**Product**
A palm-sized robot that balances and drives on a single wheel.

**Who it is for**
- Hobbyists and control-engineering teachers who want a balancing machine for a desk or classroom floor.
- They write their own control code and want to see the works while it runs.

**Use**
- Indoors, dry, on hard smooth floors.
- Drives at 0.4 m/s until the low-battery warning at 7 V.
- Standing still, recovers from a nudge that leans it 3° sideways.
- Turns on the spot, either way, and turns away from obstacles ahead.

**Size and mass**
- At most 95 mm across, 110 mm tall and 350 g.

**Power**
- 7.4 V lithium pack, to suit the chargers our customers own.
- About 3 W on average, 0.6 hours per charge.

**Must accept**
- The Nano-format controller: 43.2 x 17.8 mm, two rows of 15 pins at 2.54 mm, rows 15.24 mm apart, mini-B USB socket.
- Owners reach the USB socket without tools, and change the battery with a screwdriver.

**Rough handling**
- It will topple: allow 30 g of shock.
- A hand may grip its middle with 20 N. Nothing may break.
- Any fast-turning part stops within 30 s of switching off.

**Volume and cost**
- 20 a year.
- Parts and outside work: under €250 per robot.
- Special tooling: under €1,500 for the whole product.

**Our shop**
A small instrument workshop with manual and CNC machine tools, printers, a laser cutter and soldering benches. Regular suppliers cover sheet metal, castings, mouldings, rubber, springs, gears, plating, circuit boards and catalogue parts.

The designer's answer:

**What keeps it up**

A single wheel leaves two ways to fall. The road wheel can deal with fore-and-aft pitch; sideways lean needs something else. At 310 g, with the centre of mass 46 mm up, a 3° lean gives 0.31 x 9.81 x 0.046 x sin 3° = 7.3 mN m of toppling moment.

One option is a reaction wheel turning about the direction of travel. A motor small enough to fit, on a 1 A driver, peaks at 5.5 mN m, so it loses at 3°. It would also need a third motor for steering. A gyroscope in a gimbal has the strength, but adds a third motor and a pivot.

I choose a flywheel on a fixed vertical axis. When the robot leans, the controller accelerates the road wheel. The push at the floor acts below the centre of mass as a pitch moment, and the flywheel answers by precessing in roll, which rights the body. Changing the flywheel's speed turns the body. Two motors do everything.

**How much flywheel**

Righting an angle θ costs a change of road speed of Lθ/(mh), where L is the flywheel's angular momentum. Too much L asks for more speed than the wheel has; too little lets the body pitch away quickly.

A stainless steel 303 disc, 67 x 10 mm with a 48 x 7.3 mm recess, weighs about 171 g and has 1.25e-4 kg m² of inertia. At 7,000 rpm (733 rad/s), L is 0.092 N m s. For 3° at 310 g, the speed change is 0.092 x 0.052 / (0.31 x 0.046) = 0.34 m/s. Aluminium would give a third of the momentum and need 21,000 rpm to make it up; the motor runs free at 10,400.

**Carrying the flywheel**

The spin motor is a bought 2204 outrunner, 28 x 13 mm, screwed to the lower deck. Its two ball bearings are the rotor's only ones. A second bearing in the upper deck would have to line up through four thin posts, so I leave it out. The recess nests the flywheel over the motor, which saves 7.3 mm of height and brings the rotor's mass close to the bearings.

Tilting the running robot at 5 rad/s gives 0.092 x 5 = 0.46 N m, or about 175 MPa in the 3 mm shaft. A 30 g topple adds 0.18 x 30 x 9.81 = 53 N, only about 2 mm above the stator.

The motor gives 4.5 mN m at speed. I estimate 2 mN m to twist the tyre on the spot. Spinning up takes 0.092 / 0.0045 = 20 s.

**Boards as the chassis**

A separate frame would add pieces and cost, so two round FR4 boards, 1.6 mm thick, serve as both chassis and wiring. The flywheel sets their size: 33.5 mm radius, 1.5 mm of air and a guard's hook put the posts at 37 mm, and the board's edge at 40 mm. The decks stand 21 mm apart on four M1.6 rods of class 8.8.

**The wheel drive**

The 30 mm wheel overhangs on a bought N20 gearmotor with 51.45:1 gearing, directly under the flywheel. At 420 rpm it runs at 0.66 m/s. The wheel driver drops about 2.4 V, so at the 7 V warning it still reaches 420 x 4.6/6 = 322 rpm, or 0.51 m/s.

With a grip coefficient of 0.8, the tyre slips at 0.31 x 9.81 x 0.8 x 15 = 36 mN m; the motor stalls at 92. The shaft sees 3 N x 6 mm = 18 N mm from the weight, but 30 g on the wheel would be 91 N, or 550 N mm. Whether the gearbox's plain bushes stand that isn't shown; the maker's radial limit is needed.

A printed PA12 bracket clamps the gearmotor under a small FR4 carrier. Two pads of rubber cord press the motor up, so that the grip doesn't depend on nylon staying tight. The carrier hangs 11.8 mm below the deck on two soldered brass pins and a screwed brass pillar. The wheel lies beyond the pins, so the weight pulls on the pillar with 3 x 10 / 9.3 = 3.2 N; hence its screw.

The tyre is natural rubber with a round crown of 3.25 mm radius, which lets the body lean and turn on a small contact.

**Covers**

The works must stay visible, so the covers are clear. A vacuum-formed PETG dome encloses the upper deck's electronics. Screws would break the no-tools rule; instead, four spring-wire clips hold it in bayonet slots, and a 7° turn frees it.

Four polycarbonate guards close the sides. The rotor holds 34 J at speed, and with front and back open, a hand that catches the falling robot could reach it there. Each post carries two guards' hooks, one above the other; the slots left beside them are about 3 mm wide, too narrow for a finger. With 20 N at mid-span, carried by 30 mm of guard length, the 1 mm sheet sees 1.5 x 20 x 21 / 30 = 21 MPa. It has 6.7 mm to go before it reaches the rotor.

**Processes for twenty a year**

One injection mould could take the whole tooling budget, so the rim, bracket and battery cradle are printed in nylon, and the detector's hood in resin. The flywheel, pillar, pins and sensor post are turned. Guards are laser-cut and bent hot, which asks for constant thickness and open hooks. The dome's plug, the guards' bending form and the tyre's small two-part mould are the only special tools.

**Power, sensing and wires**

The battery is a pack of two 14250 cells, 300 mAh: 7.4 x 0.3 = 2.2 Wh. Cruising draws 0.25 A for the wheel and logic and 0.15 A for the flywheel, or 3 W. The pack lies beyond the wheel to offset the gearmotor.

The main switch cuts both supplies and puts 2.2 ohm across each spin-motor phase as a brake. The controller can work this brake too, to slow the flywheel for a turn. An infrared emitter looks forward through the dome, and its detector sits in a black hood between the decks, behind the clear front guard.

A loose cable between the decks could reach the rotor, so a rigid seven-pin connector joins them as the upper deck comes down. The battery lead, two wheel-motor leads and three spin-motor leads all stay on the body.

**Assembly and service**

The boards' components are soldered first. The spin motor, carrier, wheel drive and battery go onto the lower deck, then the posts and flywheel. The guards slide down the posts, left and right first, and the nuts that carry the upper deck trap them. The controller plugs in, and the dome turns on last.

Two screws from below, and a plug, free the battery. Under the dome, four nuts free the upper deck. With it off, the bracket screws are reached through holes in the flywheel and lower deck. Set screws in a ring of holes balance the rotor on its own motor.

**Check against the brief**

- Width 95 mm: met, 85 mm over the battery cradle's corners.
- Height 110 mm: met, 99 mm.
- Mass 350 g: about 310 g estimated; to be weighed.
- Speed 0.4 m/s: 0.51 m/s unloaded at the 7 V warning; to be tested.
- Recovery from 3°: needs 0.34 of that 0.51 m/s from standstill; to be tested. At a 0.4 m/s cruise on a low battery, only 0.1 m/s is left, worth 0.9° of lean on one side. The brief asks for 3° only when standing still; the rest is the price of a small wheel and motor.
- Turning on the spot: 4.5 against an estimated 2 mN m when the flywheel speeds up; to be tested. The other way relies on slowing it. The motor's drag of 0.4 to 1.4 mN m isn't enough, so the controller works the switch-off brake, which averages 0.092 / 25 s = 3.7 mN m over a stop and gives more at speed; to be tested, as is the driver's catching the turning rotor afterwards.
- Obstacles: to be tested.
- 7.4 V supply: met, two 3.7 V cells. Whether the customers' chargers fit the JST PH plug isn't known; the buyer must say.
- 3 W and 0.6 h: 1.8 of 2.2 Wh, so at most 0.4 may be left at the 7 V warning; to be tested.
- Controller fit, USB without tools, battery by screwdriver: met, with two 15-pin sockets 15.24 mm apart, a dome that turns off by hand, and two screws.
- 30 g topple: to be tested.
- 20 N grip: the guards see 21 MPa, and polycarbonate yields at about 60. The hood's 1.5 mm brass post is the weak spot: 12 N x 6.3 mm gives about 230 MPa, against some 310 at yield for half-hard bar. The front guard should keep the grip off it: the sheet bows 20 x 21³ / (48 x 2,300 x 2.5) = 0.7 mm and has 0.2 mm of play, against 1.1 mm of room; to be tested.
- Stop within 30 s: about 25 s estimated, but the brake fades as the rotor slows. The run-down to standstill has to be worked out, with less than 2.2 ohm if it passes 30 s, then tested.
- Visible works: met, through clear dome and guards.
- Cost and tooling: not costed; quotes are needed against €250 a robot and €1,500 for tools. Boards as chassis, printed nylon and catalogue motors serve them.

design.py (build123d, millimetres) builds the pieces and their assembly, and ends with product, the parts list, where each made piece names the folder of its shop programs. Its other words: bodies: what moves as one, the first standing still; joins: how the copies of a body hold; joints: a tree, each at 0 in the pose drawn; after: joints that move first; holds_by: the pair that keeps a setting, or hand, or load; lifts_off: kept on by its weight, or free to be pulled out; stops: copies that meet at the end of a range; rolls: how it runs on the floor; cables: drawn only; order: each copy with the way it comes from, and how far; show: about six seconds of the product at work; comes_out: pulls right out; spins: how it spins; along: threaded on before the wire is fixed; yearly: how many are made in a year; spec: the ratings, loads, sizes and flows of such a product; turn: leaves its place by turning; drives: what moves each axis; balances: it walks, flies, swims or balances. Part 1 of 2:

FILE: design.py
"""A one-wheel robot that a flywheel keeps upright. It travels along x; the gearmotor lies on -y."""

from collections import namedtuple
from math import asin, atan2, cos, degrees, hypot, radians, sin, sqrt, tan

from build123d import *


# Decks and posts
DECK_D, BOARD_T = 80, 1.6
LOWER_Z, DECK_GAP = 33.4, 21
LOWER_TOP = LOWER_Z + BOARD_T
UPPER_Z = LOWER_TOP + DECK_GAP
UPPER_TOP = UPPER_Z + BOARD_T
POST_R, POST_ANGLES = 37, (45, 135, 225, 315)
POST_D, POST_L, POST_TOP = 1.6, 30, 59.5  # class 8.8 rod
CLEAR = {1.6: 1.8, 2: 2.2, 3: 3.2}  # clearance holes, by thread
PITCH = {1.6: 0.35, 2: 0.4, 3: 0.5}
NUT = {1.6: (3.2, 1.3)}  # ISO 4032: across flats, height
WASHER = {1.6: (1.7, 4, 0.3), 2: (2.1, 4.4, 0.5), 3: (3.2, 6, 0.5)}  # bore, outside, thickness
HEAD = {2: (4, 1.6), 3: (5.6, 2.4)}  # ISO 7045: diameter, height
SOLDER_NUT_D, SOLDER_NUT_H, SOLDER_NUT_PILOT, SOLDER_NUT_PILOT_L, SOLDER_NUT_HOLE = 4.35, 2.5, 2.8, 1.4, 3  # WA-SMSI M2
LEAD_IN = 0.3

# Road wheel
WHEEL_D, WHEEL_W = 30, 6.5
AXLE_Z = WHEEL_D / 2
RIM_D, RIM_BORE = 25, 21.2
RIB_D, RIB_W = 26.4, 2  # holds the tyre on
WHEEL_HUB_D, WHEEL_HUB_L = 7.5, 1.9
SPOKES, SPOKE_W, SPOKE_R, SPOKE_ANGLE = 3, 2.8, 1.8, -47
TYRE_STRETCH, TYRE_CROWN = 0.6, WHEEL_W / 2  # the round crown leaves the body free to lean and to turn on the spot
TREADS, TREAD_W, TREAD_DEPTH, TREAD_END_D = 60, 0.5, 0.2, 27
WHEEL_PRESS = 0.02
CRUSH_R, CRUSH_DEPTH, CRUSH_ANGLES = 0.5, 0.3, (120, 240)  # two ribs in the D-hole yield to the shaft and hold it against the flat

# N20 gearmotor: 10 x 12 section, 3 mm D-shaft
GEAR_W, GEAR_H, GEAR_L, CAN_L, CAP_L = 12, 10, 9, 15, 1.2
GEAR_PLATE_T, GEAR_MID = 0.8, 4.6
GEAR_STAGES = [(15, 32, -8, -7.2), (14, 33, -7, -5.8), (13, 35, -4.4, -3.4), (10, 38, -3.2, -0.9)]  # teeth of pinion and wheel, and where they lie; 51.45:1
GEAR_CENTRES, GEAR_PIN_ANGLE = 3.3, 37
SHAFT_D, SHAFT_FLAT, SHAFT_L = 3, 2.5, 9.27
BUSH_D, BUSH_L = 3.9, 0.6
TAG_PITCH, TAG_L, TAG_BEAD = 7.3, 1.5, 1
GEAR_FACE_Y = -6
TAG_Y = GEAR_FACE_Y - GEAR_L - CAN_L - TAG_BEAD

# Bracket, carrier and what they hang on
BRACKET_W, BRACKET_FLOOR, BRACKET_PLAY, BRACKET_START = 15, 1.6, 0.2, 0.8
EAR_PITCH, EAR_Y, EAR_R, EAR_T, EAR_FILLET = 18.5, -19.3, 3.2, 3, 1.5
INSERT_D = 3  # M2 heat-set inserts, as long as the ears are thick: the screws draw the carrier onto brass
GRIP_D, GRIP_L, GRIP_GAP, GRIP_ROOM = 2.5, 6, 0.6, 0.5  # two pads of rubber cord under the can's round flanks, squeezed by a quarter, press the gearmotor to the carrier with about 20 N
GRIP_Y = GEAR_FACE_Y - GEAR_L - BRACKET_PLAY - (GRIP_L + GRIP_ROOM) / 2
BRACKET_RIB = 0.8  # between the gearbox's plates
CARRIER_Z = AXLE_Z + GEAR_H / 2
CARRIER_TOP = CARRIER_Z + BOARD_T
CARRIER_EAR_R, CARRIER_TAIL_R = 3.6, 2.6
PILLAR_D, PILLAR_FOOT_D, PILLAR_FOOT_H, PILLAR_SPOT = 4.8, 5.5, 1.5, (0, EAR_Y)
PILLAR_TIP_D, PILLAR_TIP_L, PILLAR_HOLE, PILLAR_THREAD, PILLAR_THREAD_L = 3, 1.3, 3.1, 3, 7
DRIVER_HOLE = 4.5  # in the lower deck, over each bracket screw
PIN_D, PIN_TIP_D, PIN_TIP_L, PIN_HOLE, PIN_EDGE = 1.5, 1, 1.5, 1.1, 0.15
PIN_L = LOWER_Z - CARRIER_TOP
PIN_SPOTS = [(-4.6, -10), (4.6, -10)]
EAR_SPOTS = [(-EAR_PITCH / 2, EAR_Y), (EAR_PITCH / 2, EAR_Y)]

# Spin motor: a 2204 brushless outrunner, whose two ball bearings are the flywheel's only ones
SPIN_D, SPIN_L, SPIN_SHAFT_D, SPIN_SHAFT_L, SPIN_SHAFT_PLAY = 28, 13, 3, 5, 0.01
SPIN_BASE_D, SPIN_BASE_T, SPIN_CORE_D, SPIN_GAP, BELL_T = 26, 3, 22, 0.4, 3  # base and bell's top are tapped through
SPIN_SCREW_PITCH, BELL_SCREW_R = (19, 16), 6  # four M2 in the base and four in the bell
SPIN_TAIL_HOLE = 6

# Flywheel: it is centred by the motor's shaft, and screwed down on its bell
FLY_D, FLY_H, FLY_Z, FLY_EDGE = 67, 10, 40.7, 0.3
RECESS_D, RECESS_H, RECESS_R = 48, LOWER_TOP + SPIN_L - FLY_Z, 0.4
RELIEF_D, RELIEF_H = 7.5, 0.3  # inside the seat
FLY_DRIVER_HOLE = 4  # two opposed, through which a driver reaches the bracket screws
# It is balanced on its motor to G2.5 (0.6 g mm) by two set screws of 1.6 g mm each in a ring of holes; opposed, as drawn, they cancel.
TRIM_HOLES, TRIM_R, TRIM_DEPTH, SET_SCREW_L = 12, 29, 4, 3
TRIM_ACCESS_D, TRIM_ACCESS_ANGLE = 3, 240  # in the lower deck, so that the finished robot can be trimmed

# Dome, with a bayonet slot for each clip: a ramp lifts the clip over a crest, and it drops onto a level seat
DOME_R, DOME_T, DOME_CENTRE = 39.5, 1, 1.9
BAND_H, BAND_STEP, BAND_DRAFT = 3.7, 0.5, 3
SLOT_Z, SLOT_W, SLOT_RUN_IN, SLOT_RUN_ON, GATE_W = 2, 1.5, 4.8, 1.1, 2.3  # the seat's height, width, lengths before and beyond the clip
SLOT_SLOPE, CREST_SLOPE, CREST_H = 14, 35, 0.3  # on the slot's middle line; the crest itself stands 0.25 over the seat
SLOT_MIDDLE, CREST_RUN = SLOT_Z + SLOT_W / 2, CREST_H / tan(radians(CREST_SLOPE))
GATES = [(run, SLOT_MIDDLE + CREST_H - (run - CREST_RUN) * tan(radians(SLOT_SLOPE))) for run in (SLOT_RUN_IN + (GATE_W - SLOT_W) / 2, SLOT_RUN_IN - (GATE_W - SLOT_W) / 2)]
SLOT_PATHS = [[(GATES[0][0], -SLOT_W), GATES[0], (CREST_RUN, SLOT_MIDDLE + CREST_H), (0, SLOT_MIDDLE), (-SLOT_RUN_ON, SLOT_MIDDLE)],
              [(GATES[1][0], -SLOT_W), GATES[1]]]  # middle lines: from gate to seat, and the gate's other side
DOME_TURN = degrees(asin(SLOT_RUN_IN / DOME_R))
STOP_ANGLES, STOP_H, STOP_NOTCH_R, STOP_FILLET = (160, 170), 1.4, 38.3, 0.5  # a tab on the rim, in a notch of the deck, ends the turn and spares the clips

# Dome clips: spring wire soldered under the upper deck. The leg gives 4 N/mm, and lies against the deck before it takes a set.
CLIP_WIRE, CLIP_BEND_R, CLIP_R, CLIP_HOOK, CLIP_PRELOAD = 0.6, 1.2, 41.1, 2.7, 0.3
CLIP_ANGLES = [angle - 3 for angle in POST_ANGLES]  # beside the posts, so that a driver reaches the nuts
CLIP_HEADING, CLIP_LEG, CLIP_ROOT, CLIP_KINK, CLIP_HOLE = 240, 9, 4, 5, 1.3  # the leg's way from the radius, its free and its soldered length, the angle between them
CLIP_RISE = BOARD_T + SLOT_Z + CLIP_WIRE / 2 - CLIP_PRELOAD

# Guards
GUARD_T, GUARD_R, GUARD_H, GUARD_Z = 1, 40.2, 24, LOWER_Z
GUARD_CORNER = BOARD_T + WASHER[POST_D][2] + NUT[POST_D][1]  # the side guards' hooks stand on the posts' nuts, and the end guards' hooks on them
GUARD_ANGLE, GUARD_KNEE_R, GUARD_HOOK_R = 34.5, 2, 1
GUARD_WRAP = 250  # round the post: the hook's mouth is 1.35, so it slides on from above and can't be pulled off

# Battery and cradle
CELL_D, PACK_L, PACK_EDGE = 14.5, 33, 1.5
PACK_X, PACK_Y = -4, 20.3  # it offsets the gearmotor, so that the centre of mass lies within 0.7 of the axis; the trimmer takes up the rest
PAD_L, PAD_W, PAD_T, PAD_R, PAD_GAP = 14, 7, 5, 1, 3.4  # foam, and the gap that squeezes it
PACK_DROP = PAD_GAP + CELL_D / 2
CRADLE_T, CRADLE_PLAY, CRADLE_OPEN, CRADLE_SLOPE = 1.2, 0.3, 3.5, 7
CRADLE_DROP = PACK_DROP - CRADLE_PLAY  # the pad presses the pack onto the cradle's floor
STRAP_W, STRAP_PITCH, FRAME_H = 4, 23.6, 4.5
LUG_PITCH, LUG_Y, LUG_R, LUG_T = 41.4, -1, 2.8, 2
LUG_SPOTS = [(PACK_X + side * LUG_PITCH / 2, PACK_Y + LUG_Y) for side in (-1, 1)]

# Hood of the obstacle detector; a post through both decks and a peg in the upper one keep it off the flywheel
HOOD_R0, HOOD_R1, HOOD_ANGLES, HOOD_Z, HOOD_H, HOOD_EDGE = 35, 38.8, (-16, 3), 41.3, 12.3, 0.6
DETECTOR_X, DETECTOR_Y, DETECTOR_Z, DETECTOR_SIZE = 37.3, -3.7, 45, (2.5, 5, 4.5)
HOOD_PLAY = 0.25
SENSOR_POST, SENSOR_POST_D, SENSOR_POST_L, SENSOR_POST_HOLE = (35.9, -8.3), 1.5, 24, 1.7
PEG_SPOT, PEG_D, PEG_HOLE = (36.9, 0.6), 2.4, 2.7

# Electronic parts
GRID, SQUARE_PIN, TAIL = 2.54, 0.64, 2.8
SOCKET_H, HEADER_H, NANO_SIZE, NANO_ROWS = 8.5, 2.5, (43.2, 17.8, 1.2), 15.24
NANO_Z = SOCKET_H + HEADER_H
NANO_TOP = NANO_Z + NANO_SIZE[2]
ICSP_X = -19.4
DIP_ROWS, DIP_SOCKET_Z, DIP_SOCKET_TOP, DIP_Z, DIP_H = 7.62, 2.2, 4.6, 5.4, 3.3
IMU_SIZE, IMU_Z = (21, 15.6, 1.2), PAD_GAP
LEAD_POST_L, LEAD_POST_DROP, LEAD_BEAD_D, LEAD_BEAD_L, LEAD_BEAD_DROP = 12, 8.8, 1.9, 4.4, 4.6
TEST_PIN_L = 3
HARNESS_Y, HARNESS_ENTRY = 36.6, 5.5  # a rigid connector between the decks, behind the far guard
HARNESS_PLUG_H = DECK_GAP - HEADER_H


def polar(r, angle):
    return r * cos(radians(angle)), r * sin(radians(angle))


def row(count, pitch, y=0):
    return [((k - (count - 1) / 2) * pitch, y) for k in range(count)]


def two_rows(count, span):
    """Pins numbered anticlockwise, as on a dual in-line package."""
    return row(count, GRID, -span / 2) + row(count, GRID, span / 2)[::-1]


POST_SPOTS = [polar(POST_R, angle) for angle in POST_ANGLES]
SPIN_SPOTS = row(2, SPIN_SCREW_PITCH[0]) + [(x, y) for y, x in row(2, SPIN_SCREW_PITCH[1])]
BELL_SPOTS = [polar(BELL_SCREW_R, angle) for angle in POST_ANGLES]
FLY_DRIVER_SPOTS = [(side * EAR_SPOTS[0][0], side * EAR_Y) for side in (1, -1)]
TRIM_SPOTS = [polar(TRIM_R, k * 360 / TRIM_HOLES) for k in range(TRIM_HOLES)]
ICSP_PINS = [(ICSP_X + x, y) for y, _ in row(3, GRID) for x, _ in row(2, GRID)]
HARNESS_PINS = row(7, GRID)
SWITCH_LUGS, SWITCH_LUG_HOLE = row(2, 8.2), 1.5

# Leaded parts by reference: place, turn, whether under the deck, drill, and pins in the order of their numbers
Site = namedtuple("Site", "x y turn under drill pins")
UPPER_SITES = {
    "A1": Site(0, 0, 0, False, 1, two_rows(15, NANO_ROWS)),  # controller
    "A2": Site(0, 12.5, 0, False, 1, row(8, GRID)),  # lean sensor
    "U1": Site(1, -21.2, 0, False, 0.8, two_rows(8, DIP_ROWS)),  # wheel motor's driver
    "U2": Site(DETECTOR_X, DETECTOR_Y, 90, True, 0.6, [(x, GRID / 4 * (-1) ** k) for k, (x, _) in enumerate(row(4, GRID / 2))]),  # detector
    "BZ1": Site(19.5, -18, 90, False, 1, row(2, 7.6)),
    "RV1": Site(31.6, -10.3, 180, False, 1.3, [(0, 2.5), (2.5, 0), (0, -2.5)]),  # balance point; it clears a mini-B plug's largest grip, 10.6 x 8.5
    "SW1": Site(-24, -15, 90, False, 0.8, two_rows(3, DIP_ROWS)),  # modes
    "D1": Site(26.2, 5.5, 90, False, 0.9, row(2, GRID)),  # infrared emitter
    "D2": Site(30.2, -19, 90, False, 0.9, row(2, GRID)),  # red: battery low
    "D3": Site(28, 14.5, 90, False, 0.9, row(2, GRID)),  # yellow: balanced
    "R1": Site(16.3, -29, 180, False, 0.8, row(2, GRID)),
    "C1": Site(-14, -22.5, 90, False, 0.8, row(2, 2.5)),
    "C2": Site(-26.5, 0.5, 90, False, 0.8, row(2, 5)),
    "Q1": Site(-17.5, -29, 0, False, 0.8, row(3, GRID)),
    "J1": Site(0, HARNESS_Y, 180, True, 1, HARNESS_PINS),
}
LOWER_SITES = {
    "J1": Site(-30.5, -13, 180, True, 0.75, row(2, 2)),  # battery socket
    "J2": Site(0, HARNESS_Y, 0, False, 1, HARNESS_PINS),
    "J3": Site(0, TAG_Y, 0, False, 1.1, row(2, TAG_PITCH)),  # posts for the gearmotor's leads
    "J4": Site(0, 28, 0, False, 0.5, row(3, 1.25)),  # spin motor's socket
    "SW1": Site(-31, 11, -90, True, 0.9, row(3, 2)),  # main switch, inside the deck's rim
    "C1": Site(1, -36.3, 0, False, 0.8, row(2, 5)),
    "TP1": Site(27, -18, 0, True, 1.1, [(0, 0)]),  # ground pin
    "TP2": Site(0, 0, 0, False, 1.1, [(17.5, 1.5), (22.5, 3.5), (22, 16)]),  # pins for setting up the spin motor's driver
}
MIN_Z, MAX_Z = (Align.CENTER, Align.CENTER, Align.MIN), (Align.CENTER, Align.CENTER, Align.MAX)


def place(site, deck_z=0):
    """Where a leaded part stands, on the deck whose underside is at deck_z."""
    return Pos(site.x, site.y, deck_z + BOARD_T * (not site.under)) * Rot(0, 0, site.turn) * Rot(0, 180 * site.under, 0)


def pin_spots(site, pins=None):
    return [tuple((place(site) * Pos(*pin)).position)[:2] for pin in pins or site.pins]


def upper(reference):
    return place(UPPER_SITES[reference], UPPER_Z)


def lower(reference):
    return place(LOWER_SITES[reference], LOWER_Z)


def clip_spot(angle, along):
    """The point under the deck that far along the leg of the clip at that angle."""
    return tuple(a + b for a, b in zip(polar(CLIP_R, angle), polar(along, angle + CLIP_HEADING)))


def rods(spots, d, z0, z1, mode=Mode.ADD):
    """Upright pins, or holes, in the part being built."""
    with Locations(*[(x, y, z0) for x, y in spots]):
        Cylinder(d / 2, z1 - z0, align=MIN_Z, mode=mode)


def blocks(spots, length, width, z0, z1, mode=Mode.ADD):
    """Upright blocks, or pockets, in the part being built."""
    with Locations(*[(x, y, z0) for x, y in spots]):
        Box(length, width, z1 - z0, align=MIN_Z, mode=mode)


def turned(profile):
    """The half section through (radius, z) corners, to be revolved about z."""
    with BuildSketch(Plane.XZ) as section:
        with BuildLine():
            Polyline(*profile, close=True)
        make_face()
    return section.sketch


def sector(r0, r1, angles, corner=0):
    """A piece of a ring about z."""
    with BuildSketch() as plan:
        Circle(r1)
        Circle(r0, mode=Mode.SUBTRACT)
        Polygon((0, 0), *[polar(DECK_D, angle) for angle in angles], align=None, mode=Mode.INTERSECT)
        if corner:
            fillet(plan.vertices(), corner)
    return plan.sketch


def cross_recess(spots, d, z0, z1):
    """The cross in the head of a screw of that size, in the part being built."""
    blocks(spots, d, d / 4, z0, z1, Mode.SUBTRACT)
    blocks(spots, d / 4, d, z0, z1, Mode.SUBTRACT)


ORIGIN = [(0, 0)]

# ---------------------------------------------------------------- boards

UPPER_HOLES = [(POST_SPOTS, CLEAR[POST_D]), ([SENSOR_POST], SENSOR_POST_HOLE), ([PEG_SPOT], PEG_HOLE)]
UPPER_PLATED = [([clip_spot(angle, CLIP_LEG + CLIP_ROOT - CLIP_WIRE / 2) for angle in CLIP_ANGLES], CLIP_HOLE)]
LOWER_HOLES = [(POST_SPOTS, CLEAR[POST_D]), (SPIN_SPOTS, CLEAR[2]), ([PILLAR_SPOT], CLEAR[PILLAR_THREAD]), (EAR_SPOTS, DRIVER_HOLE), (ORIGIN, SPIN_TAIL_HOLE),
               ([polar(TRIM_R, TRIM_ACCESS_ANGLE)], TRIM_ACCESS_D)]
LOWER_PLATED = [(PIN_SPOTS, PIN_HOLE), ([SENSOR_POST], SENSOR_POST_HOLE), (LUG_SPOTS, SOLDER_NUT_HOLE)]
CARRIER_HOLES = [(EAR_SPOTS, CLEAR[2])]
CARRIER_PLATED = [(PIN_SPOTS, PIN_HOLE), ([PILLAR_SPOT], PILLAR_HOLE)]


def deck(holes, sites):
    with BuildPart() as board:
        with BuildSketch():
            Circle(DECK_D / 2)
            for spots, d in holes + [(pin_spots(site), site.drill) for site in sites.values()]:
                with Locations(*spots):
                    Circle(d / 2, mode=Mode.SUBTRACT)
        extrude(amount=BOARD_T)
    return board.part


def stop_notch():
    """The way of the dome's tab, from its gates to its seat."""
    return sector(STOP_NOTCH_R, DECK_D / 2 + 2, (STOP_ANGLES[0] - DOME_TURN, STOP_ANGLES[1]), STOP_FILLET)


def make_upper_deck():
    with BuildPart() as board:
        add(deck(UPPER_HOLES + UPPER_PLATED, UPPER_SITES))
        extrude(stop_notch(), BOARD_T, mode=Mode.SUBTRACT)
    return board.part


def make_lower_deck():
    lugs = pin_spots(LOWER_SITES["SW1"], SWITCH_LUGS)
    return deck(LOWER_HOLES + LOWER_PLATED + [(lugs, SWITCH_LUG_HOLE)], LOWER_SITES)


def make_motor_carrier():
    tail = CARRIER_EAR_R - CARRIER_TAIL_R
    with BuildPart() as carrier:
        with BuildSketch():
            Polygon(*EAR_SPOTS, *[(x, y - tail) for x, y in PIN_SPOTS[::-1]], align=None)
            offset(amount=CARRIER_EAR_R)
        extrude(amount=BOARD_T)
        for spots, d in CARRIER_HOLES + CARRIER_PLATED:
            rods(spots, d, 0, BOARD_T, Mode.SUBTRACT)
    return carrier.part


# ---------------------------------------------------------------- flywheel axis

def make_flywheel():
    bore_z = RECESS_H + RELIEF_H
    with BuildPart() as flywheel:
        revolve(turned([(SPIN_SHAFT_D / 2, bore_z), (RELIEF_D / 2, bore_z), (RELIEF_D / 2, RECESS_H), (RECESS_D / 2, RECESS_H), (RECESS_D / 2, 0),
                        (FLY_D / 2, 0), (FLY_D / 2, FLY_H), (SPIN_SHAFT_D / 2, FLY_H)]), Axis.Z)
        fillet(rims(flywheel, (RECESS_D, RECESS_H)), RECESS_R)
        chamfer(rims(flywheel, (FLY_D, 0), (FLY_D, FLY_H), (RECESS_D, 0), (SPIN_SHAFT_D, bore_z)), FLY_EDGE)
        rods(BELL_SPOTS, CLEAR[2], RECESS_H, FLY_H, Mode.SUBTRACT)
        rods(FLY_DRIVER_SPOTS, FLY_DRIVER_HOLE, RECESS_H, FLY_H, Mode.SUBTRACT)
        rods(TRIM_SPOTS, 2, 0, TRIM_DEPTH, Mode.SUBTRACT)  # M2
    return flywheel.part


def rims(builder, *wanted):
    """The round edges about z with these (diameter, z)."""
    return [edge for edge in builder.edges().filter_by(GeomType.CIRCLE)
            if any(abs(2 * edge.radius - d) < 1e-4 and (edge.arc_center - Vector(0, 0, z)).length < 1e-4 for d, z in wanted)]


def make_spin_motor():
    """Base and stator."""
    top = SPIN_L - BELL_T - SPIN_GAP
    with BuildPart() as motor:
        rods(ORIGIN, SPIN_BASE_D, 0, SPIN_BASE_T)
        chamfer(rims(motor, (SPIN_BASE_D, 0)), LEAD_IN)
        rods(ORIGIN, 10, SPIN_BASE_T, top)
        rods(ORIGIN, SPIN_CORE_D, SPIN_BASE_T + 2 * SPIN_GAP, top)
        rods(ORIGIN, SPIN_SHAFT_D + 0.04, 0, top, Mode.SUBTRACT)
        rods(SPIN_SPOTS, 2, 0, SPIN_BASE_T, Mode.SUBTRACT)  # M2
    return motor.part


def make_spin_shaft():
    """The shaft with its bell."""
    shaft_d, top = SPIN_SHAFT_D - SPIN_SHAFT_PLAY, SPIN_L + SPIN_SHAFT_L
    with BuildPart() as rotor:
        rods(ORIGIN, SPIN_D, SPIN_BASE_T + SPIN_GAP, SPIN_L)
        rods(ORIGIN, SPIN_CORE_D + 2 * SPIN_GAP, 0, SPIN_L - BELL_T, Mode.SUBTRACT)
        rods(ORIGIN, shaft_d, SPIN_GAP, top)
        chamfer(rims(rotor, (SPIN_D, SPIN_L), (shaft_d, top)), LEAD_IN)
        rods(BELL_SPOTS, 2, SPIN_L - BELL_T, SPIN_L, Mode.SUBTRACT)  # M2
    return rotor.part


def ring(bore, outside, height):
    with BuildPart() as part:
        rods(ORIGIN, outside, 0, height)
        rods(ORIGIN, bore, 0, height, Mode.SUBTRACT)
    return part.part


# ---------------------------------------------------------------- wheel axis

def d_section(press=0):
    """The N20 output shaft's section: 3 across, 2.5 over the flat."""
    with BuildSketch() as section:
        Circle((SHAFT_D - press) / 2)
        split(bisect_by=Plane.YZ.offset(SHAFT_FLAT - SHAFT_D / 2 - press / 2), keep=Keep.BOTTOM)
    return section.sketch


def wheel_window():
    """The opening between the spoke along x and the next."""
    with BuildSketch() as window:
        Circle(RIM_BORE / 2)
        Circle(WHEEL_HUB_D / 2 + 0.3, mode=Mode.SUBTRACT)
        with PolarLocations(RIM_BORE / 2, SPOKES):
            Rectangle(RIM_BORE, SPOKE_W, mode=Mode.SUBTRACT)
        with BuildSketch(mode=Mode.INTERSECT):
            Polygon((0, 0), (RIM_D, 0), polar(RIM_D, 180 / SPOKES), polar(RIM_D, 360 / SPOKES), align=None)
        fillet(window.vertices(), SPOKE_R)
    return window.sketch


def make_wheel_rim():
    half, top = WHEEL_W / 2, WHEEL_W / 2 + WHEEL_HUB_L
    with BuildPart() as rim:
        revolve(turned([(0, -half), (RIM_D / 2, -half), (RIM_D / 2, -RIB_W / 2), (RIB_D / 2, -RIB_W / 2), (RIB_D / 2, RIB_W / 2),
                        (RIM_D / 2, RIB_W / 2), (RIM_D / 2, half), (WHEEL_HUB_D / 2, half), (WHEEL_HUB_D / 2, top), (0, top)]), Axis.Z)
        chamfer(rims(rim, (RIM_D, half), (WHEEL_HUB_D, top), (RIB_D, RIB_W / 2)), LEAD_IN)
        for k in range(SPOKES):
            extrude(wheel_window().rotate(Axis.Z, k * 360 / SPOKES), half, both=True, mode=Mode.SUBTRACT)
        extrude(d_section(WHEEL_PRESS), top, both=True, mode=Mode.SUBTRACT)
        rods([polar(SHAFT_D / 2 - CRUSH_DEPTH + CRUSH_R, angle) for angle in CRUSH_ANGLES], 2 * CRUSH_R, -half, top)
        with Locations((0, 0, top)):  # lead-in for the shaft
            Cone(SHAFT_D / 2 - 0.6, SHAFT_D / 2 + LEAD_IN, 0.6 + LEAD_IN, align=MAX_Z, mode=Mode.SUBTRACT)
    return rim.part


def make_tyre():
    seat, crown = (RIM_D - TYRE_STRETCH) / 2, WHEEL_D / 2 - TYRE_CROWN
    outward = (Align.MIN, Align.CENTER)
    with BuildPart() as tread:  # one groove over the crown
        with BuildSketch(Plane.XZ):
            with Locations((TREAD_END_D / 2, 0)):
                Rectangle(WHEEL_W, WHEEL_W, align=outward)
            with Locations((crown, 0)):
                Circle(TYRE_CROWN - TREAD_DEPTH, mode=Mode.SUBTRACT)
        extrude(amount=TREAD_W / 2, both=True)
    with BuildPart() as tyre:
        with BuildSketch(Plane.XZ):
            with Locations((crown, 0)):
                Circle(TYRE_CROWN)
            with Locations((seat, 0)):
                Rectangle(WHEEL_W, 2 * WHEEL_W, align=outward, mode=Mode.INTERSECT)
                Rectangle((RIB_D - RIM_D) / 2, RIB_W, align=outward, mode=Mode.SUBTRACT)
        revolve(axis=Axis.Z)
        with PolarLocations(0, TREADS, 180 / TREADS):
            add(tread.part, mode=Mode.SUBTRACT)
    return tyre.part


def can_section(play=0):
    with BuildSketch() as section:
        Circle(GEAR_W / 2 + play)
        Rectangle(2 * GEAR_W, GEAR_H + 2 * play, mode=Mode.INTERSECT)
    return section.sketch


def gear_d(teeth, mate):
    """A gear is drawn just inside its pitch circle."""
    return 2 * GEAR_CENTRES * teeth / (teeth + mate) - 0.1


def make_gearbox():
    """Three plates on two pillars. The drive runs from the axis out to a pin and back, twice."""
    pins = [polar(GEAR_CENTRES, GEAR_PIN_ANGLE + side) for side in (0, 180)]
    pillars = [(-3.8, 3.2), (3.8, -3.2)]
    train = [(0, 0), pins[0], (0, 0), pins[1], None]
    with BuildPart() as gearbox:
        for z in (0, -GEAR_MID, GEAR_PLATE_T - GEAR_L):
            with BuildSketch(Plane.XY.offset(z)):
                RectangleRounded(GEAR_W, GEAR_H, 0.6)
            extrude(amount=-GEAR_PLATE_T)
        rods(pillars, 2.4, -GEAR_L, 0)
        rods(pins, 0.8, -GEAR_L, 0)
        rods(ORIGIN, 1, -GEAR_L, -GEAR_MID)
        for (pinion, wheel, z0, z1), driver, driven in zip(GEAR_STAGES, train, train[1:]):
            rods([driver], gear_d(pinion, wheel), z0 - 0.2, z1)
            if driven:
                rods([driven], gear_d(wheel, pinion), z0, z1)
        rods(ORIGIN, BUSH_D, 0, BUSH_L)
        rods(ORIGIN, SHAFT_D + 0.04, -GEAR_PLATE_T, BUSH_L, Mode.SUBTRACT)
        rods(row(2, 9), 1.6, -GEAR_PLATE_T, 0, Mode.SUBTRACT)  # M1.6, unused
        rods(pillars, 2.9, -0.3, 0, Mode.SUBTRACT)  # two sunk screws hold the front plate
        rods(pillars, 2.5, -0.3, 0)
        cross_recess(pillars, 1.6, -0.6, 0)
        rods(pins, 0.8, -0.2, 0, Mode.SUBTRACT)
    return gearbox.part


def make_output_shaft():
    pinion, wheel, z0, z1 = GEAR_STAGES[-1]
    with BuildPart() as shaft:
        rods(ORIGIN, gear_d(wheel, pinion), z0, z1)
        rods(ORIGIN, SHAFT_D, z1, BUSH_L + 0.1)
        extrude(d_section(), SHAFT_L)
    return shaft.part


def make_drive_motor():
    with BuildPart() as can:
        extrude(Pos(0, 0, -GEAR_L) * can_section(), CAP_L - CAN_L)
        for z in (-GEAR_L - 3, CAP_L - GEAR_L - CAN_L):  # a vent near the gearbox and a crimp at the cap, on each side
            blocks(row(2, GEAR_W), 1, 2, z, z + 1.2, Mode.SUBTRACT)
        for y, _ in row(2, GEAR_H):  # the magnets' stops, pressed into each flat
            blocks(row(2, 3, y), 0.6, 0.3, -GEAR_L - 9, -GEAR_L - 3, Mode.SUBTRACT)
    return can.part


def make_brush_cap():
    end = -GEAR_L - CAN_L
    with BuildPart() as cap:
        extrude(Pos(0, 0, end) * can_section(), CAP_L)
        rods(ORIGIN, 5, end - 1.2, end)
        rods(ORIGIN, 2, end - 1.2, end - 0.8, Mode.SUBTRACT)
        rods(ORIGIN, 1, end - 1.1, end - 0.8)  # the armature's end
        blocks(row(2, GEAR_W), 1.6, 2, end, end + 0.5, Mode.SUBTRACT)
        rods([(3.4, 3), (3.4, -3), (-3.4, 3)], 1.4, end, end + 0.2, Mode.SUBTRACT)
    return cap.part


def make_motor_tag():
    """A terminal with its bead of solder."""
    with BuildPart() as tag:
        blocks(ORIGIN, 0.3, 1.5, -TAG_L, 0)
        with Locations((0, 0, -TAG_BEAD)):
            Sphere(0.85)
    return tag.part


def make_motor_bracket():
    """Its origin is the middle of the gearbox's face; the motor is laid in from above, and the ears seat flat on the carrier."""
    top, floor = GEAR_H / 2, -GEAR_H / 2 - BRACKET_FLOOR
    ear_y = EAR_Y - GEAR_FACE_Y
    back, inside = ear_y - EAR_R, GEAR_W + 2 * BRACKET_PLAY
    ears = row(2, EAR_PITCH, ear_y)
    with BuildPart() as bracket:
        blocks([(0, (back - BRACKET_START) / 2)], BRACKET_W, -back - BRACKET_START, floor, top)
        with BuildSketch(Plane.XY.offset(top)):
            with Locations((0, ear_y)):
                SlotCenterToCenter(EAR_PITCH, 2 * EAR_R)
        extrude(amount=-EAR_T)
        along = bracket.edges().filter_by(Axis.Y)
        fillet([edge for edge in along if abs(edge.center().Z - top + EAR_T) < 1e-4], EAR_FILLET)
        fillet(bracket.edges().filter_by(Axis.Y).group_by(Axis.Z)[0], 0.6)
        extrude(Plane.XZ * can_section(BRACKET_PLAY), -back, mode=Mode.SUBTRACT)
        blocks([(0, back / 2)], inside, -back, 0, top, Mode.SUBTRACT)
        blocks(ORIGIN, inside, 2 * (GEAR_L + BRACKET_PLAY), -top - BRACKET_PLAY, top, Mode.SUBTRACT)
        rib_y, rib_l = -(GEAR_PLATE_T + GEAR_MID) / 2, GEAR_MID - GEAR_PLATE_T - 2 * BRACKET_PLAY
        blocks(row(2, inside - BRACKET_RIB, rib_y), BRACKET_RIB, rib_l, -top - BRACKET_PLAY, top - 1)
        groove = GRIP_D + GRIP_ROOM  # one for each pad, in the corners behind the gearbox
        blocks(row(2, inside - groove, GRIP_Y - GEAR_FACE_Y), groove, GRIP_L + GRIP_ROOM, -top - GRIP_GAP, 0, Mode.SUBTRACT)
        rods(ears, INSERT_D, floor, top, Mode.SUBTRACT)
    return bracket.part


def make_motor_pad():
    with BuildPart() as pad:
        with BuildSketch(Plane.XZ):
            Circle(GRIP_D / 2)
        extrude(amount=GRIP_L / 2, both=True)
    return pad.part


def make_carrier_pillar():
    """Its foot is soldered to the carrier; a screw through the lower deck holds its head."""
    with BuildPart() as pillar:
        revolve(turned([(0, -PILLAR_TIP_L), (PILLAR_TIP_D / 2, -PILLAR_TIP_L), (PILLAR_TIP_D / 2, 0), (PILLAR_FOOT_D / 2, 0), (PILLAR_FOOT_D / 2, PILLAR_FOOT_H),
                        (PILLAR_D / 2, PILLAR_FOOT_H), (PILLAR_D / 2, PIN_L), (0, PIN_L)]), Axis.Z)
        chamfer(rims(pillar, (PILLAR_TIP_D, -PILLAR_TIP_L), (PILLAR_D, PIN_L)), PIN_EDGE)
        rods(ORIGIN, PILLAR_THREAD, PIN_L - PILLAR_THREAD_L, PIN_L, Mode.SUBTRACT)  # M3
    return pillar.part


def make_steady_pin():
    """Its shoulders set the distance between two boards."""
    with BuildPart() as pin:
        rods(ORIGIN, PIN_D, 0, PIN_L)
        rods(ORIGIN, PIN_TIP_D, -PIN_TIP_L, PIN_L + PIN_TIP_L)
        chamfer(rims(pin, (PIN_TIP_D, -PIN_TIP_L), (PIN_TIP_D, PIN_L + PIN_TIP_L)), PIN_EDGE)
    return pin.part


# ---------------------------------------------------------------- covers

def dome_body(inset=0):
    """The solid dome, inset by a wall's thickness for its room."""
    foot, radius, neck = DECK_D / 2 - inset, DOME_R - inset, BAND_H + BAND_STEP
    rise = degrees(asin((neck - DOME_CENTRE) / radius))
    with BuildPart() as body:
        with BuildSketch(Plane.XZ):
            with BuildLine():
                crown = CenterArc((0, DOME_CENTRE), radius, rise, 90 - rise)
                Polyline(crown @ 1, (0, 0), (foot, 0), (foot - BAND_H * tan(radians(BAND_DRAFT)), BAND_H), crown @ 0)
            make_face()
        revolve(axis=Axis.Z)
    return body.part


def make_dome():
    with BuildPart() as dome:
        add(dome_body())
        add(dome_body(DOME_T), mode=Mode.SUBTRACT)
        foot, flare = DECK_D / 2, STOP_H * tan(radians(BAND_DRAFT))
        revolve(turned([(foot - DOME_T, 0), (foot - DOME_T + flare, -STOP_H), (foot + flare, -STOP_H), (foot, 0)]).rotate(Axis.Z, STOP_ANGLES[0]),
                Axis.Z, STOP_ANGLES[1] - STOP_ANGLES[0])
        with BuildSketch(*[Plane((*polar(DOME_R, angle), 0), x_dir=polar(1, angle + 90), z_dir=polar(1, angle)) for angle in CLIP_ANGLES]):
            for path in SLOT_PATHS:
                for start, stop in zip(path, path[1:]):
                    with Locations(Pos((Vector(start) + Vector(stop)) / 2)):
                        way = Vector(stop) - Vector(start)
                        SlotCenterToCenter(way.length, SLOT_W, rotation=degrees(atan2(way.Y, way.X)))
        extrude(amount=2 * DOME_T, both=True, mode=Mode.SUBTRACT)
    return dome.part


def clip_corners():
    """The wire's middle line: down through the deck, along its underside, away from it as the spring leg, up past its edge, and in through the dome's slot."""
    root, kink, under = polar(CLIP_LEG + CLIP_ROOT, CLIP_HEADING), polar(CLIP_LEG, CLIP_HEADING), -CLIP_WIRE / 2
    return [(*root, TAIL), (*root, under), (*kink, under), (0, 0, under - CLIP_LEG * tan(radians(CLIP_KINK))), (0, 0, CLIP_RISE), (-CLIP_HOOK, 0, CLIP_RISE)]


def make_dome_clip():
    """As bent, before the dome lifts its hook; z = 0 is the deck's underside."""
    with BuildPart() as clip:
        with BuildLine() as path:
            FilletPolyline(*clip_corners(), radius=CLIP_BEND_R)
        with BuildSketch(Plane(clip_corners()[0])):
            Circle(CLIP_WIRE / 2)
        sweep(path=path.wire())
    return clip.part


def guard_end():
    """From the end of the guard's arc to its hook: the turn at the knee, and the flat after it."""
    ahead = radians(POST_ANGLES[0] - GUARD_ANGLE)
    along = POST_R * sin(ahead) - GUARD_CORNER
    inward = GUARD_R - GUARD_KNEE_R - POST_R * cos(ahead)
    span, step = hypot(along, inward), GUARD_KNEE_R - GUARD_HOOK_R
    return degrees(atan2(inward, along) + asin(step / span)), sqrt(span ** 2 - step ** 2)


def make_guard(low=True):
    """It stands about the spin axis, its middle on +x, and hooks round two posts."""
    knee, flat = guard_end()
    mid = GUARD_T / 2
    with BuildPart() as guard:
        with BuildSketch():
            with BuildLine():
                arc = CenterArc((0, 0), GUARD_R + mid, 0, GUARD_ANGLE)
                corner = Line(arc @ 1, arc @ 1 + (arc % 1) * GUARD_CORNER)
                bend = JernArc(corner @ 1, corner % 1, GUARD_KNEE_R + mid, knee)
                reach = Line(bend @ 1, bend @ 1 + (bend % 1) * flat)
                JernArc(reach @ 1, reach % 1, GUARD_HOOK_R + mid, GUARD_WRAP)
            trace(line_width=GUARD_T)
        extrude(amount=GUARD_H, dir=(0, 0, 1))
        with BuildSketch(Plane(arc @ 1, x_dir=arc % 1, z_dir=polar(1, GUARD_ANGLE))):  # the ends pass between the posts' nuts
            for edge, inner in ((0, GUARD_CORNER), (GUARD_H, GUARD_H - GUARD_CORNER)):
                with BuildLine():
                    Polyline((0, edge), (GUARD_CORNER, inner), (GUARD_H, inner), (GUARD_H, edge), close=True)
                make_face()
            with Locations((GUARD_CORNER, GUARD_H / 2 * low)):  # a hook takes the lower or the upper half of its post
                Rectangle(GUARD_H, GUARD_H / 2, align=(Align.MIN, Align.MIN))
        extrude(amount=GUARD_H, both=True, mode=Mode.SUBTRACT)
        mirror(about=Plane.XZ)
    return guard.part


def make_end_guard():
    """For front and back; its hooks stand on those of the side guards."""
    return make_guard(False)


def make_sensor_post():
    with BuildPart() as post:
        rods(ORIGIN, SENSOR_POST_D, 0, SENSOR_POST_L)
        chamfer(post.edges().filter_by(GeomType.CIRCLE), LEAD_IN)
    return post.part


def make_sensor_hood():
    thick, wide, _ = (size + 2 * HOOD_PLAY for size in DETECTOR_SIZE)
    seat = DETECTOR_Z - HOOD_Z - HOOD_PLAY
    with BuildPart() as hood:
        extrude(sector(HOOD_R0, HOOD_R1, HOOD_ANGLES, HOOD_EDGE), HOOD_H)
        blocks([(DETECTOR_X + thick / 2, DETECTOR_Y)], 2 * thick, wide, seat, HOOD_H, Mode.SUBTRACT)  # open to the front and above
        rods([SENSOR_POST], SENSOR_POST_HOLE, 0, HOOD_H, Mode.SUBTRACT)
        rods([PEG_SPOT], PEG_D, HOOD_H, UPPER_TOP - HOOD_Z)
        chamfer(hood.edges().sort_by(Axis.Z)[-1], LEAD_IN)
    return hood.part


# ---------------------------------------------------------------- battery

def pack_section(grow=0):
    with BuildSketch(Plane.YZ) as section:
        SlotCenterToCenter(CELL_D, CELL_D + 2 * grow)
    return section.sketch


def make_battery():
    with BuildPart() as pack:
        extrude(pack_section(), PACK_L / 2, both=True)
        fillet(pack.edges().filter_by(Plane.YZ), PACK_EDGE)
    return pack.part


def make_battery_cradle():
    """A trough under the outer cell and two straps round the inner one, under a frame; its origin is the middle of the pack's room."""
    room, wall = PACK_L + 2 * CRADLE_PLAY, CRADLE_PLAY + CRADLE_T
    with BuildPart() as cradle:
        extrude(pack_section(wall), room / 2 + CRADLE_T, both=True)
        blocks(ORIGIN, room + 2 * CRADLE_T, 2 * (CELL_D + wall), 0, CRADLE_DROP)
        chamfer(cradle.edges().filter_by(Axis.X).group_by(Axis.Z)[-1].sort_by(Axis.Y)[-1], CRADLE_SLOPE)  # clears the guard
        extrude(pack_section(CRADLE_PLAY), room / 2, both=True, mode=Mode.SUBTRACT)
        blocks(ORIGIN, room, 2 * (CELL_D + CRADLE_PLAY), 0, CRADLE_DROP, Mode.SUBTRACT)
        with BuildSketch(Plane.XY.offset(-CELL_D)):
            with Locations((0, -CRADLE_OPEN)):
                Rectangle(2 * PACK_L, PACK_L, align=(Align.CENTER, Align.MAX))
            with Locations(*row(2, STRAP_PITCH)):
                Rectangle(STRAP_W, 3 * PACK_L, mode=Mode.SUBTRACT)
        extrude(amount=CELL_D + CRADLE_DROP - FRAME_H, mode=Mode.SUBTRACT)
        for side in (-1, 1):
            with Locations((side * room / 2, -CELL_D / 2, 0)):  # the end walls follow the inner cell's outline
                Cylinder(CELL_D / 2 - 0.5, 2 * CRADLE_T + 1, rotation=(0, 90, 0), mode=Mode.SUBTRACT)
        with BuildSketch(Plane.XY.offset(CRADLE_DROP)):
            with Locations((0, LUG_Y)):
                SlotCenterToCenter(LUG_PITCH, 2 * LUG_R)
                Rectangle(room, 2 * LUG_R, mode=Mode.SUBTRACT)
            with Locations(*row(2, LUG_PITCH, LUG_Y)):
                Circle(CLEAR[2] / 2, mode=Mode.SUBTRACT)
        extrude(amount=-LUG_T)
    return cradle.part


def make_foam_pad():
    with BuildPart() as pad:
        with BuildSketch():
            RectangleRounded(PAD_L, PAD_W, PAD_R)
        extrude(amount=PAD_T)
    return pad.part


# ---------------------------------------------------------------- fasteners

def make_screw(length, d=2):
    """ISO 7045."""
    head, height = HEAD[d]
    with BuildPart() as screw:
        rods(ORIGIN, head, 0, height)
        fillet(rims(screw, (head, height)), 0.45 * d)
        rods(ORIGIN, d, -length, 0)
        chamfer(rims(screw, (d, -length)), 0.12 * d)
        cross_recess(ORIGIN, d, 0.35 * d, height)
    return screw.part


def make_solder_nut():
    with BuildPart() as nut:
        rods(ORIGIN, SOLDER_NUT_D, 0, SOLDER_NUT_H)
        rods(ORIGIN, SOLDER_NUT_PILOT, -SOLDER_NUT_PILOT_L, 0)
        rods(ORIGIN, 2, -SOLDER_NUT_PILOT_L, SOLDER_NUT_H, Mode.SUBTRACT)  # M2
    return nut.part


def make_insert():
    with BuildPart() as insert:
        rods(ORIGIN, INSERT_D, -EAR_T, 0)
        rods(ORIGIN, 2, -EAR_T, 0, Mode.SUBTRACT)  # M2
    return insert.part


def make_set_screw():
    with BuildPart() as screw:
        rods(ORIGIN, 2, -SET_SCREW_L, 0)
        chamfer(rims(screw, (2, -SET_SCREW_L)), 0.24)
        with BuildSketch():
            RegularPolygon(0.45, 6, major_radius=False)
        extrude(amount=-1.2, mode=Mode.SUBTRACT)
    return screw.part


def make_nut(d):
    flats, height = NUT[d]
    edge = height / 7
    with BuildPart() as nut:
        with BuildSketch():
            RegularPolygon(flats / 2, 6, major_radius=False)
        extrude(amount=height)
        revolve(turned([(d / 2, 0), (0.49 * flats, 0), (0.6 * flats, edge), (0.6 * flats, height - edge), (0.49 * flats, height), (d / 2, height)]), Axis.Z, mode=Mode.INTERSECT)
    return nut.part


def make_washer(d):
    return ring(*WASHER[d])


def make_rod(d, z0, z1):
    with BuildPart() as rod:
        rods(ORIGIN, d, z0, z1)
        chamfer(rod.edges().filter_by(GeomType.CIRCLE).sort_by(Axis.Z)[-1], 0.12 * d)
    return rod.part


# ---------------------------------------------------------------- electronic parts; each stands on z = 0 with its leads in the deck

def make_lead_post():
    """With the bead of solder that joins the gearmotor's lead to it."""
    foot, middle = -LEAD_POST_DROP - BOARD_T, -LEAD_BEAD_DROP - BOARD_T
    low, high = middle - LEAD_BEAD_L / 2, middle + LEAD_BEAD_L / 2
    with BuildPart() as post:
        with BuildSketch(Plane.XZ):
            with BuildLine():
                ThreePointArc((0.5, low), (LEAD_BEAD_D / 2, middle), (0.5, high))
                Polyline((0.5, high), (0.5, foot + LEAD_POST_L), (0, foot + LEAD_POST_L), (0, foot), (0.5, foot), (0.5, low))
            make_face()
        revolve(axis=Axis.Z)
    return post.part


def make_controller():
    length, width, _ = NANO_SIZE
    with BuildPart() as module:
        blocks(ORIGIN, length, width, NANO_Z, NANO_TOP)
        rods(UPPER_SITES["A1"].pins + ICSP_PINS, 1, NANO_Z, NANO_TOP, Mode.SUBTRACT)
        rods([(x, y) for x, _ in row(2, 16 * GRID) for y, _ in row(2, NANO_ROWS)], 1.6, NANO_Z, NANO_TOP, Mode.SUBTRACT)
        blocks([(-11, y) for y, _ in row(4, 2.3)], 2, 1.25, NANO_TOP, NANO_TOP + 0.8)  # indicator lamps
        blocks([(-13, 0)], 3.5, 6.5, NANO_Z - 1.6, NANO_Z)  # 5 V regulator
    return module.part


def make_controller_lamps():
    with BuildPart() as lamps:
        blocks([(x, 5.9) for x in (-0.5, 3, 9, 12.5)], 2, 1.25, NANO_TOP, NANO_TOP + 1.4)
    return lamps.part


def make_processor():
    with BuildPart() as chip:
        with Locations((6, 0, NANO_TOP)):
            Box(7, 7, 1.1, rotation=(0, 0, 45), align=MIN_Z)
    return chip.part


def make_reset_button():
    with BuildPart() as button:
        blocks([(-4.5, 0)], 5, 6, NANO_TOP, NANO_TOP + 2.8)
        rods([(-4.5, 0)], 3.2, NANO_TOP, NANO_TOP + 4.2)
    return button.part


def make_controller_header():
    with BuildPart() as strip:
        blocks(ORIGIN, 15 * GRID, GRID, SOCKET_H, NANO_Z)
        blocks(row(15, GRID), SQUARE_PIN, SQUARE_PIN, SOCKET_H, NANO_Z, Mode.SUBTRACT)
    return strip.part


def make_programming_header():
    with BuildPart() as base:
        blocks([(ICSP_X, 0)], 2 * GRID, 3 * GRID, NANO_TOP, NANO_TOP + HEADER_H)
        blocks(ICSP_PINS, SQUARE_PIN, SQUARE_PIN, NANO_TOP, NANO_TOP + HEADER_H, Mode.SUBTRACT)
    return base.part


def make_controller_pins():
    with BuildPart() as pins:
        blocks(UPPER_SITES["A1"].pins, SQUARE_PIN, SQUARE_PIN, SOCKET_H - 5.5, NANO_TOP + 2.4)
        blocks(ICSP_PINS, SQUARE_PIN, SQUARE_PIN, NANO_Z - 1, NANO_TOP + HEADER_H + 6.4)
    return pins.part


def make_usb_socket():
    """Mini-B."""
    with BuildPart() as socket:
        blocks([(19, 0)], 9.2, 7.7, NANO_TOP, NANO_TOP + 3.9)
        fillet(socket.edges().filter_by(Axis.X), 0.5)
        blocks([(20.6, 0)], 6, 6.9, NANO_TOP + 0.4, NANO_TOP + 3.5, Mode.SUBTRACT)
        blocks([(20, 0)], 5, 4.8, NANO_TOP + 1.8, NANO_TOP + 2.8)
        blocks([(21.5, y) for y, _ in row(2, 7.7)], 0.4, 1, NANO_TOP + 1, NANO_TOP + 3, Mode.SUBTRACT)  # slits of the side springs
        blocks([(19.5, y) for y, _ in row(2, 4.2)], 3, 0.9, NANO_TOP + 3.5, NANO_TOP + 3.9, Mode.SUBTRACT)  # windows of the top springs
    return socket.part


def make_controller_socket():
    with BuildPart() as socket:
        blocks(ORIGIN, 15 * GRID + 0.4, GRID, 0, SOCKET_H)
        blocks(row(15, GRID), 1.2, 1.2, 0, SOCKET_H - 1, Mode.SUBTRACT)
        blocks(row(15, GRID), 0.9, 0.9, 0, SOCKET_H, Mode.SUBTRACT)
    return socket.part


def make_strip_contacts():
    with BuildPart() as contacts:
        blocks(row(15, GRID), 1.2, 1.2, 0, SOCKET_H - 1)
        blocks(row(15, GRID), SQUARE_PIN - 0.02, SQUARE_PIN, SOCKET_H - 6, SOCKET_H, Mode.SUBTRACT)
        blocks(row(15, GRID), 0.7, 0.4, -TAIL, 0)
    return contacts.part


def make_driver_socket():
    pins = UPPER_SITES["U1"].pins
    with BuildPart() as frame:
        blocks(ORIGIN, 8 * GRID, 4 * GRID, DIP_SOCKET_Z, DIP_SOCKET_TOP)
        blocks(row(2, 9), 7, 4, DIP_SOCKET_Z, DIP_SOCKET_TOP, Mode.SUBTRACT)
        rods(pins, 1.3, DIP_SOCKET_Z, DIP_SOCKET_TOP, Mode.SUBTRACT)
    return frame.part


def make_socket_contacts():
    pins = UPPER_SITES["U1"].pins
    with BuildPart() as contacts:
        rods(pins, 1.3, DIP_SOCKET_Z, DIP_SOCKET_TOP)
        rods(pins, 1, 0, DIP_SOCKET_Z)
        rods(pins, 0.6, -TAIL, 0)
        blocks(pins, 0.48, 0.25, DIP_SOCKET_Z - 0.5, DIP_SOCKET_TOP, Mode.SUBTRACT)
    return contacts.part


def make_driver_chip():
    with BuildPart() as chip:
        blocks(ORIGIN, 19.4, 6.4, DIP_Z, DIP_Z + DIP_H)
        chamfer(chip.edges().group_by(Axis.Z)[-1], 0.3)
        rods([(-9.7, 0)], 2, DIP_Z + DIP_H - 0.8, DIP_Z + DIP_H, Mode.SUBTRACT)  # pin 1
    return chip.part


def make_driver_legs():
    pins, knee = UPPER_SITES["U1"].pins, DIP_Z + DIP_H / 2
    with BuildPart() as legs:
        blocks(pins, 0.5, 0.25, DIP_SOCKET_Z, DIP_SOCKET_TOP)
        blocks(pins, 1.4, 0.25, DIP_SOCKET_TOP, knee)
        blocks(two_rows(8, 7.1), 1.4, 0.7, knee - 0.25, knee)
    return legs.part


def make_lean_sensor():
    length, width, thick = IMU_SIZE
    middle = (width - GRID) / 2
    with BuildPart() as module:
        blocks(ORIGIN, 8 * GRID, GRID, 0, IMU_Z)
        blocks([(0, middle)], length, width, IMU_Z, IMU_Z + thick)
        blocks([(0, middle)], 4, 4, IMU_Z + thick, IMU_Z + thick + 1)
        blocks(UPPER_SITES["A2"].pins, SQUARE_PIN, SQUARE_PIN, -TAIL, IMU_Z + thick + 1)
    return module.part


def make_detector():
    thick, wide, high = DETECTOR_SIZE
    far = UPPER_Z - DETECTOR_Z
    with BuildPart() as detector:
        blocks(ORIGIN, wide, thick, far - high, far)
        rods(UPPER_SITES["U2"].pins, 0.45, -TAIL, far - high)
    return detector.part


def make_buzzer():
    with BuildPart() as buzzer:
        rods(ORIGIN, 12, 0, 7.5)
        chamfer(rims(buzzer, (12, 7.5)), 0.4)
        rods(ORIGIN, 2, 6, 7.5, Mode.SUBTRACT)
        rods(UPPER_SITES["BZ1"].pins, 0.7, -TAIL, 0)
    return buzzer.part


def make_trimmer():
    axis, thick = 6.9, 4.6
    with BuildPart() as trimmer:
        with BuildSketch(Plane.YZ):
            with Locations((0, axis)):
                Circle(5.15)
            Rectangle(7, axis, align=(Align.CENTER, Align.MIN))
        extrude(amount=thick)
        with BuildSketch(Plane.YZ):  # rotor with its slot
            with Locations((0, axis)):
                Circle(2.4)
                Circle(2, mode=Mode.SUBTRACT)
                Rectangle(4.4, 0.8)
        extrude(amount=0.8, mode=Mode.SUBTRACT)
        blocks(UPPER_SITES["RV1"].pins, 0.4, 1, -TAIL, 3)
    return trimmer.part


def make_mode_switch():
    with BuildPart() as switch:
        blocks(ORIGIN, 9.6, 9.6, 0, 8.5)
        blocks(row(3, GRID), 1.6, 4.4, 7.5, 8.5, Mode.SUBTRACT)
        blocks(row(3, GRID, 1), 1.4, 1.4, 7.5, 9.2)
        rods(UPPER_SITES["SW1"].pins, 0.6, -TAIL, 0)
    return switch.part


def make_lamp():
    with BuildPart() as lamp:
        rods(ORIGIN, 4, 2, 9.2)
        fillet(rims(lamp, (4, 9.2)), 1.9)
        rods(ORIGIN, 4.6, 2, 2.8)
        rods(row(2, GRID), 0.6, -TAIL, 2)
        rods(row(2, GRID), 1.1, 0, 0.5)  # stand-off tabs
    return lamp.part

def make_emitter():
    axis = 4.6
    with BuildPart() as emitter:
        with BuildSketch(Plane.XZ.offset(1.2)):
            with Locations((0, axis)):
                Circle(2.5)
        extrude(amount=8.4)
        fillet(emitter.edges().sort_by(Axis.Y)[0], 2.4)
        with BuildSketch(Plane.XZ.offset(1.2)):  # sleeve
            with Locations((0, axis)):
                Circle(2.8)
        extrude(amount=5.6)
        blocks(row(2, GRID), 0.5, 0.5, -TAIL, axis)
        blocks(row(2, GRID, -0.6), 0.5, 1.7, axis - 0.25, axis + 0.25)
        rods(row(2, GRID), 1.1, 0, 0.5)
    return emitter.part


def make_resistor():
    (x0, _), (x1, _) = UPPER_SITES["R1"].pins
    with BuildPart() as resistor:
        rods([(x0, 0)], 2.3, 0, 6.3)
        fillet(resistor.edges().filter_by(GeomType.CIRCLE), 0.7)
        with BuildLine(Plane.XZ) as lead:
            FilletPolyline((x0, -TAIL), (x0, 7.7), (x1, 7.7), (x1, -TAIL), radius=1.2)
        with BuildSketch(Plane.XY.offset(-TAIL)):
            with Locations((x0, 0)):
                Circle(0.28)
        sweep(path=lead.wire())
    return resistor.part


def make_film_capacitor(thick, height):
    with BuildPart() as capacitor:
        blocks(ORIGIN, 7.2, thick, 0, height)
        fillet(capacitor.edges().filter_by(Axis.Z), 0.3)
        blocks(ORIGIN, 3.6, thick, 0, 0.3, Mode.SUBTRACT)
        rods(row(2, 5), 0.6, -TAIL, 0)
    return capacitor.part


def make_bulk_capacitor():
    with BuildPart() as capacitor:
        rods(ORIGIN, 6.3, 0, 7)
        fillet(capacitor.edges().filter_by(GeomType.CIRCLE), 0.5)
        rods(UPPER_SITES["C1"].pins, 0.6, -TAIL, 0)
    return capacitor.part


def make_transistor():
    """TO-92."""
    with BuildPart() as transistor:
        rods(ORIGIN, 4.8, 0.6, 5.3)
        blocks([(0, -2.5)], 5, 2, 0.6, 5.3, Mode.SUBTRACT)
        blocks(ORIGIN, 2 * GRID + 0.45, 0.45, 0, 0.6)
        blocks(UPPER_SITES["Q1"].pins, 0.45, 0.45, -TAIL, 0)
    return transistor.part


def make_harness_header():
    with BuildPart() as header:
        blocks(ORIGIN, len(HARNESS_PINS) * GRID, GRID, 0, HEADER_H)
        blocks(HARNESS_PINS, SQUARE_PIN, SQUARE_PIN, -TAIL, HEADER_H + HARNESS_ENTRY)
    return header.part


def make_harness_plug():
    """A socket strip on four spacers; the header's pins enter it as the upper deck comes down."""
    with BuildPart() as plug:
        blocks(ORIGIN, len(HARNESS_PINS) * GRID, GRID, 0, HARNESS_PLUG_H)
        blocks(HARNESS_PINS, SQUARE_PIN - 0.02, SQUARE_PIN, HARNESS_PLUG_H - HARNESS_ENTRY - 1, HARNESS_PLUG_H, Mode.SUBTRACT)
        with Locations(*[(x, y, HARNESS_PLUG_H) for x, y in HARNESS_PINS]):  # lead-ins
            Cone(0.2, 0.9, 0.7, align=MAX_Z, mode=Mode.SUBTRACT)
        blocks(HARNESS_PINS, SQUARE_PIN, SQUARE_PIN, -TAIL, 0)
    return plug.part


# Side-entry sockets that open toward -y: width, height, length behind and before the pins, pin, length of plug that stands out
Socket = namedtuple("Socket", "width height back front pin proud")
BATTERY_SOCKET, SPIN_SOCKET = Socket(5.9, 4.8, 1.3, 6.3, 0.5, 2), Socket(5.5, 3.5, 1, 4.5, 0.32, 1.2)  # JST PH and PicoBlade


def make_socket(size, pins):
    with BuildPart() as socket:
        blocks([(0, (size.back - size.front) / 2)], size.width, size.back + size.front, 0, size.height)
        add(make_plug(size, 0), mode=Mode.SUBTRACT)
        blocks(pins, size.pin, size.pin, -TAIL, 0)
    return socket.part


def make_plug(size, grip=0.02):
    length = size.front + size.proud - 1
    with BuildPart() as plug:
        blocks([(0, -1 - length / 2)], size.width - 1 + grip, length, 0.5, size.height - 0.9)
        blocks([(0, -1 - length / 2)], 1, length, 0.5, size.height - 0.4)  # key
    return plug.part


def make_main_switch():
    with BuildPart() as switch:
        blocks(ORIGIN, 8.6, 4.4, 0, 4.7)
        blocks([(0, -1.2)], 4, 2, 1.3, 3.4, Mode.SUBTRACT)
        blocks(LOWER_SITES["SW1"].pins, 0.5, 0.4, -TAIL, 0)
        blocks(SWITCH_LUGS, 0.4, 1.2, -TAIL, 0)
    return switch.part


def make_switch_slider():
    with BuildPart() as slider:
        blocks([(-1, -3.2)], 2, 6, 1.35, 3.35)
    return slider.part


if __name__ == "__main__":
    sides = (0, 180)
    flipped = Rot(180, 0, 0)
    gearmotor = Pos(0, GEAR_FACE_Y, AXLE_Z) * Rot(-90, 0, 0)
    wheel = Pos(0, 0, AXLE_Z) * Rot(90, 0, 0)
    spin_motor = Pos(0, 0, LOWER_TOP)
    pack = Pos(PACK_X, PACK_Y, LOWER_Z - PACK_DROP)
    posts = [Rot(0, 0, angle) * Pos(POST_R, 0) for angle in POST_ANGLES]
    shim, post_nut_h = WASHER[POST_D][2], NUT[POST_D][1]
    post_washer_z = (LOWER_Z - shim, LOWER_TOP, UPPER_Z - shim)
    post_nut_z = (LOWER_Z - shim - post_nut_h, LOWER_TOP + shim, UPPER_Z - shim - post_nut_h, UPPER_TOP)

    pin, guard, end_guard, clip, pad, lamp = make_steady_pin(), make_guard(), make_end_guard(), make_dome_clip(), make_foam_pad(), make_lamp()
    short_screw, screw, long_screw, set_screw = make_screw(4), make_screw(5), make_screw(6), make_set_screw()
    post, post_nut, post_washer = make_rod(POST_D, -POST_L, 0), make_nut(POST_D), make_washer(POST_D)
    insert, solder_nut, lock_washer = make_insert(), make_solder_nut(), make_washer(2)
    socket, contacts, header, tag = make_controller_socket(), make_strip_contacts(), make_controller_header(), make_motor_tag()
    lead_post, test_pin, motor_pad = make_lead_post(), make_rod(1, -BOARD_T, TEST_PIN_L - BOARD_T), make_motor_pad()

    assembly = Compound(children=[
        Pos(0, 0, LOWER_Z) * make_lower_deck(),  # Lower deck-1
        Pos(0, 0, UPPER_Z) * make_upper_deck(),  # Upper deck-1
        *[at * Pos(0, 0, POST_TOP) * post for at in posts],  # Post
        *[at * Pos(0, 0, z) * post_washer for z in post_washer_z for at in posts],  # Post washer
        *[at * Pos(0, 0, z) * Rot(0, 0, 30) * post_nut for z in post_nut_z for at in posts],  # Post nut
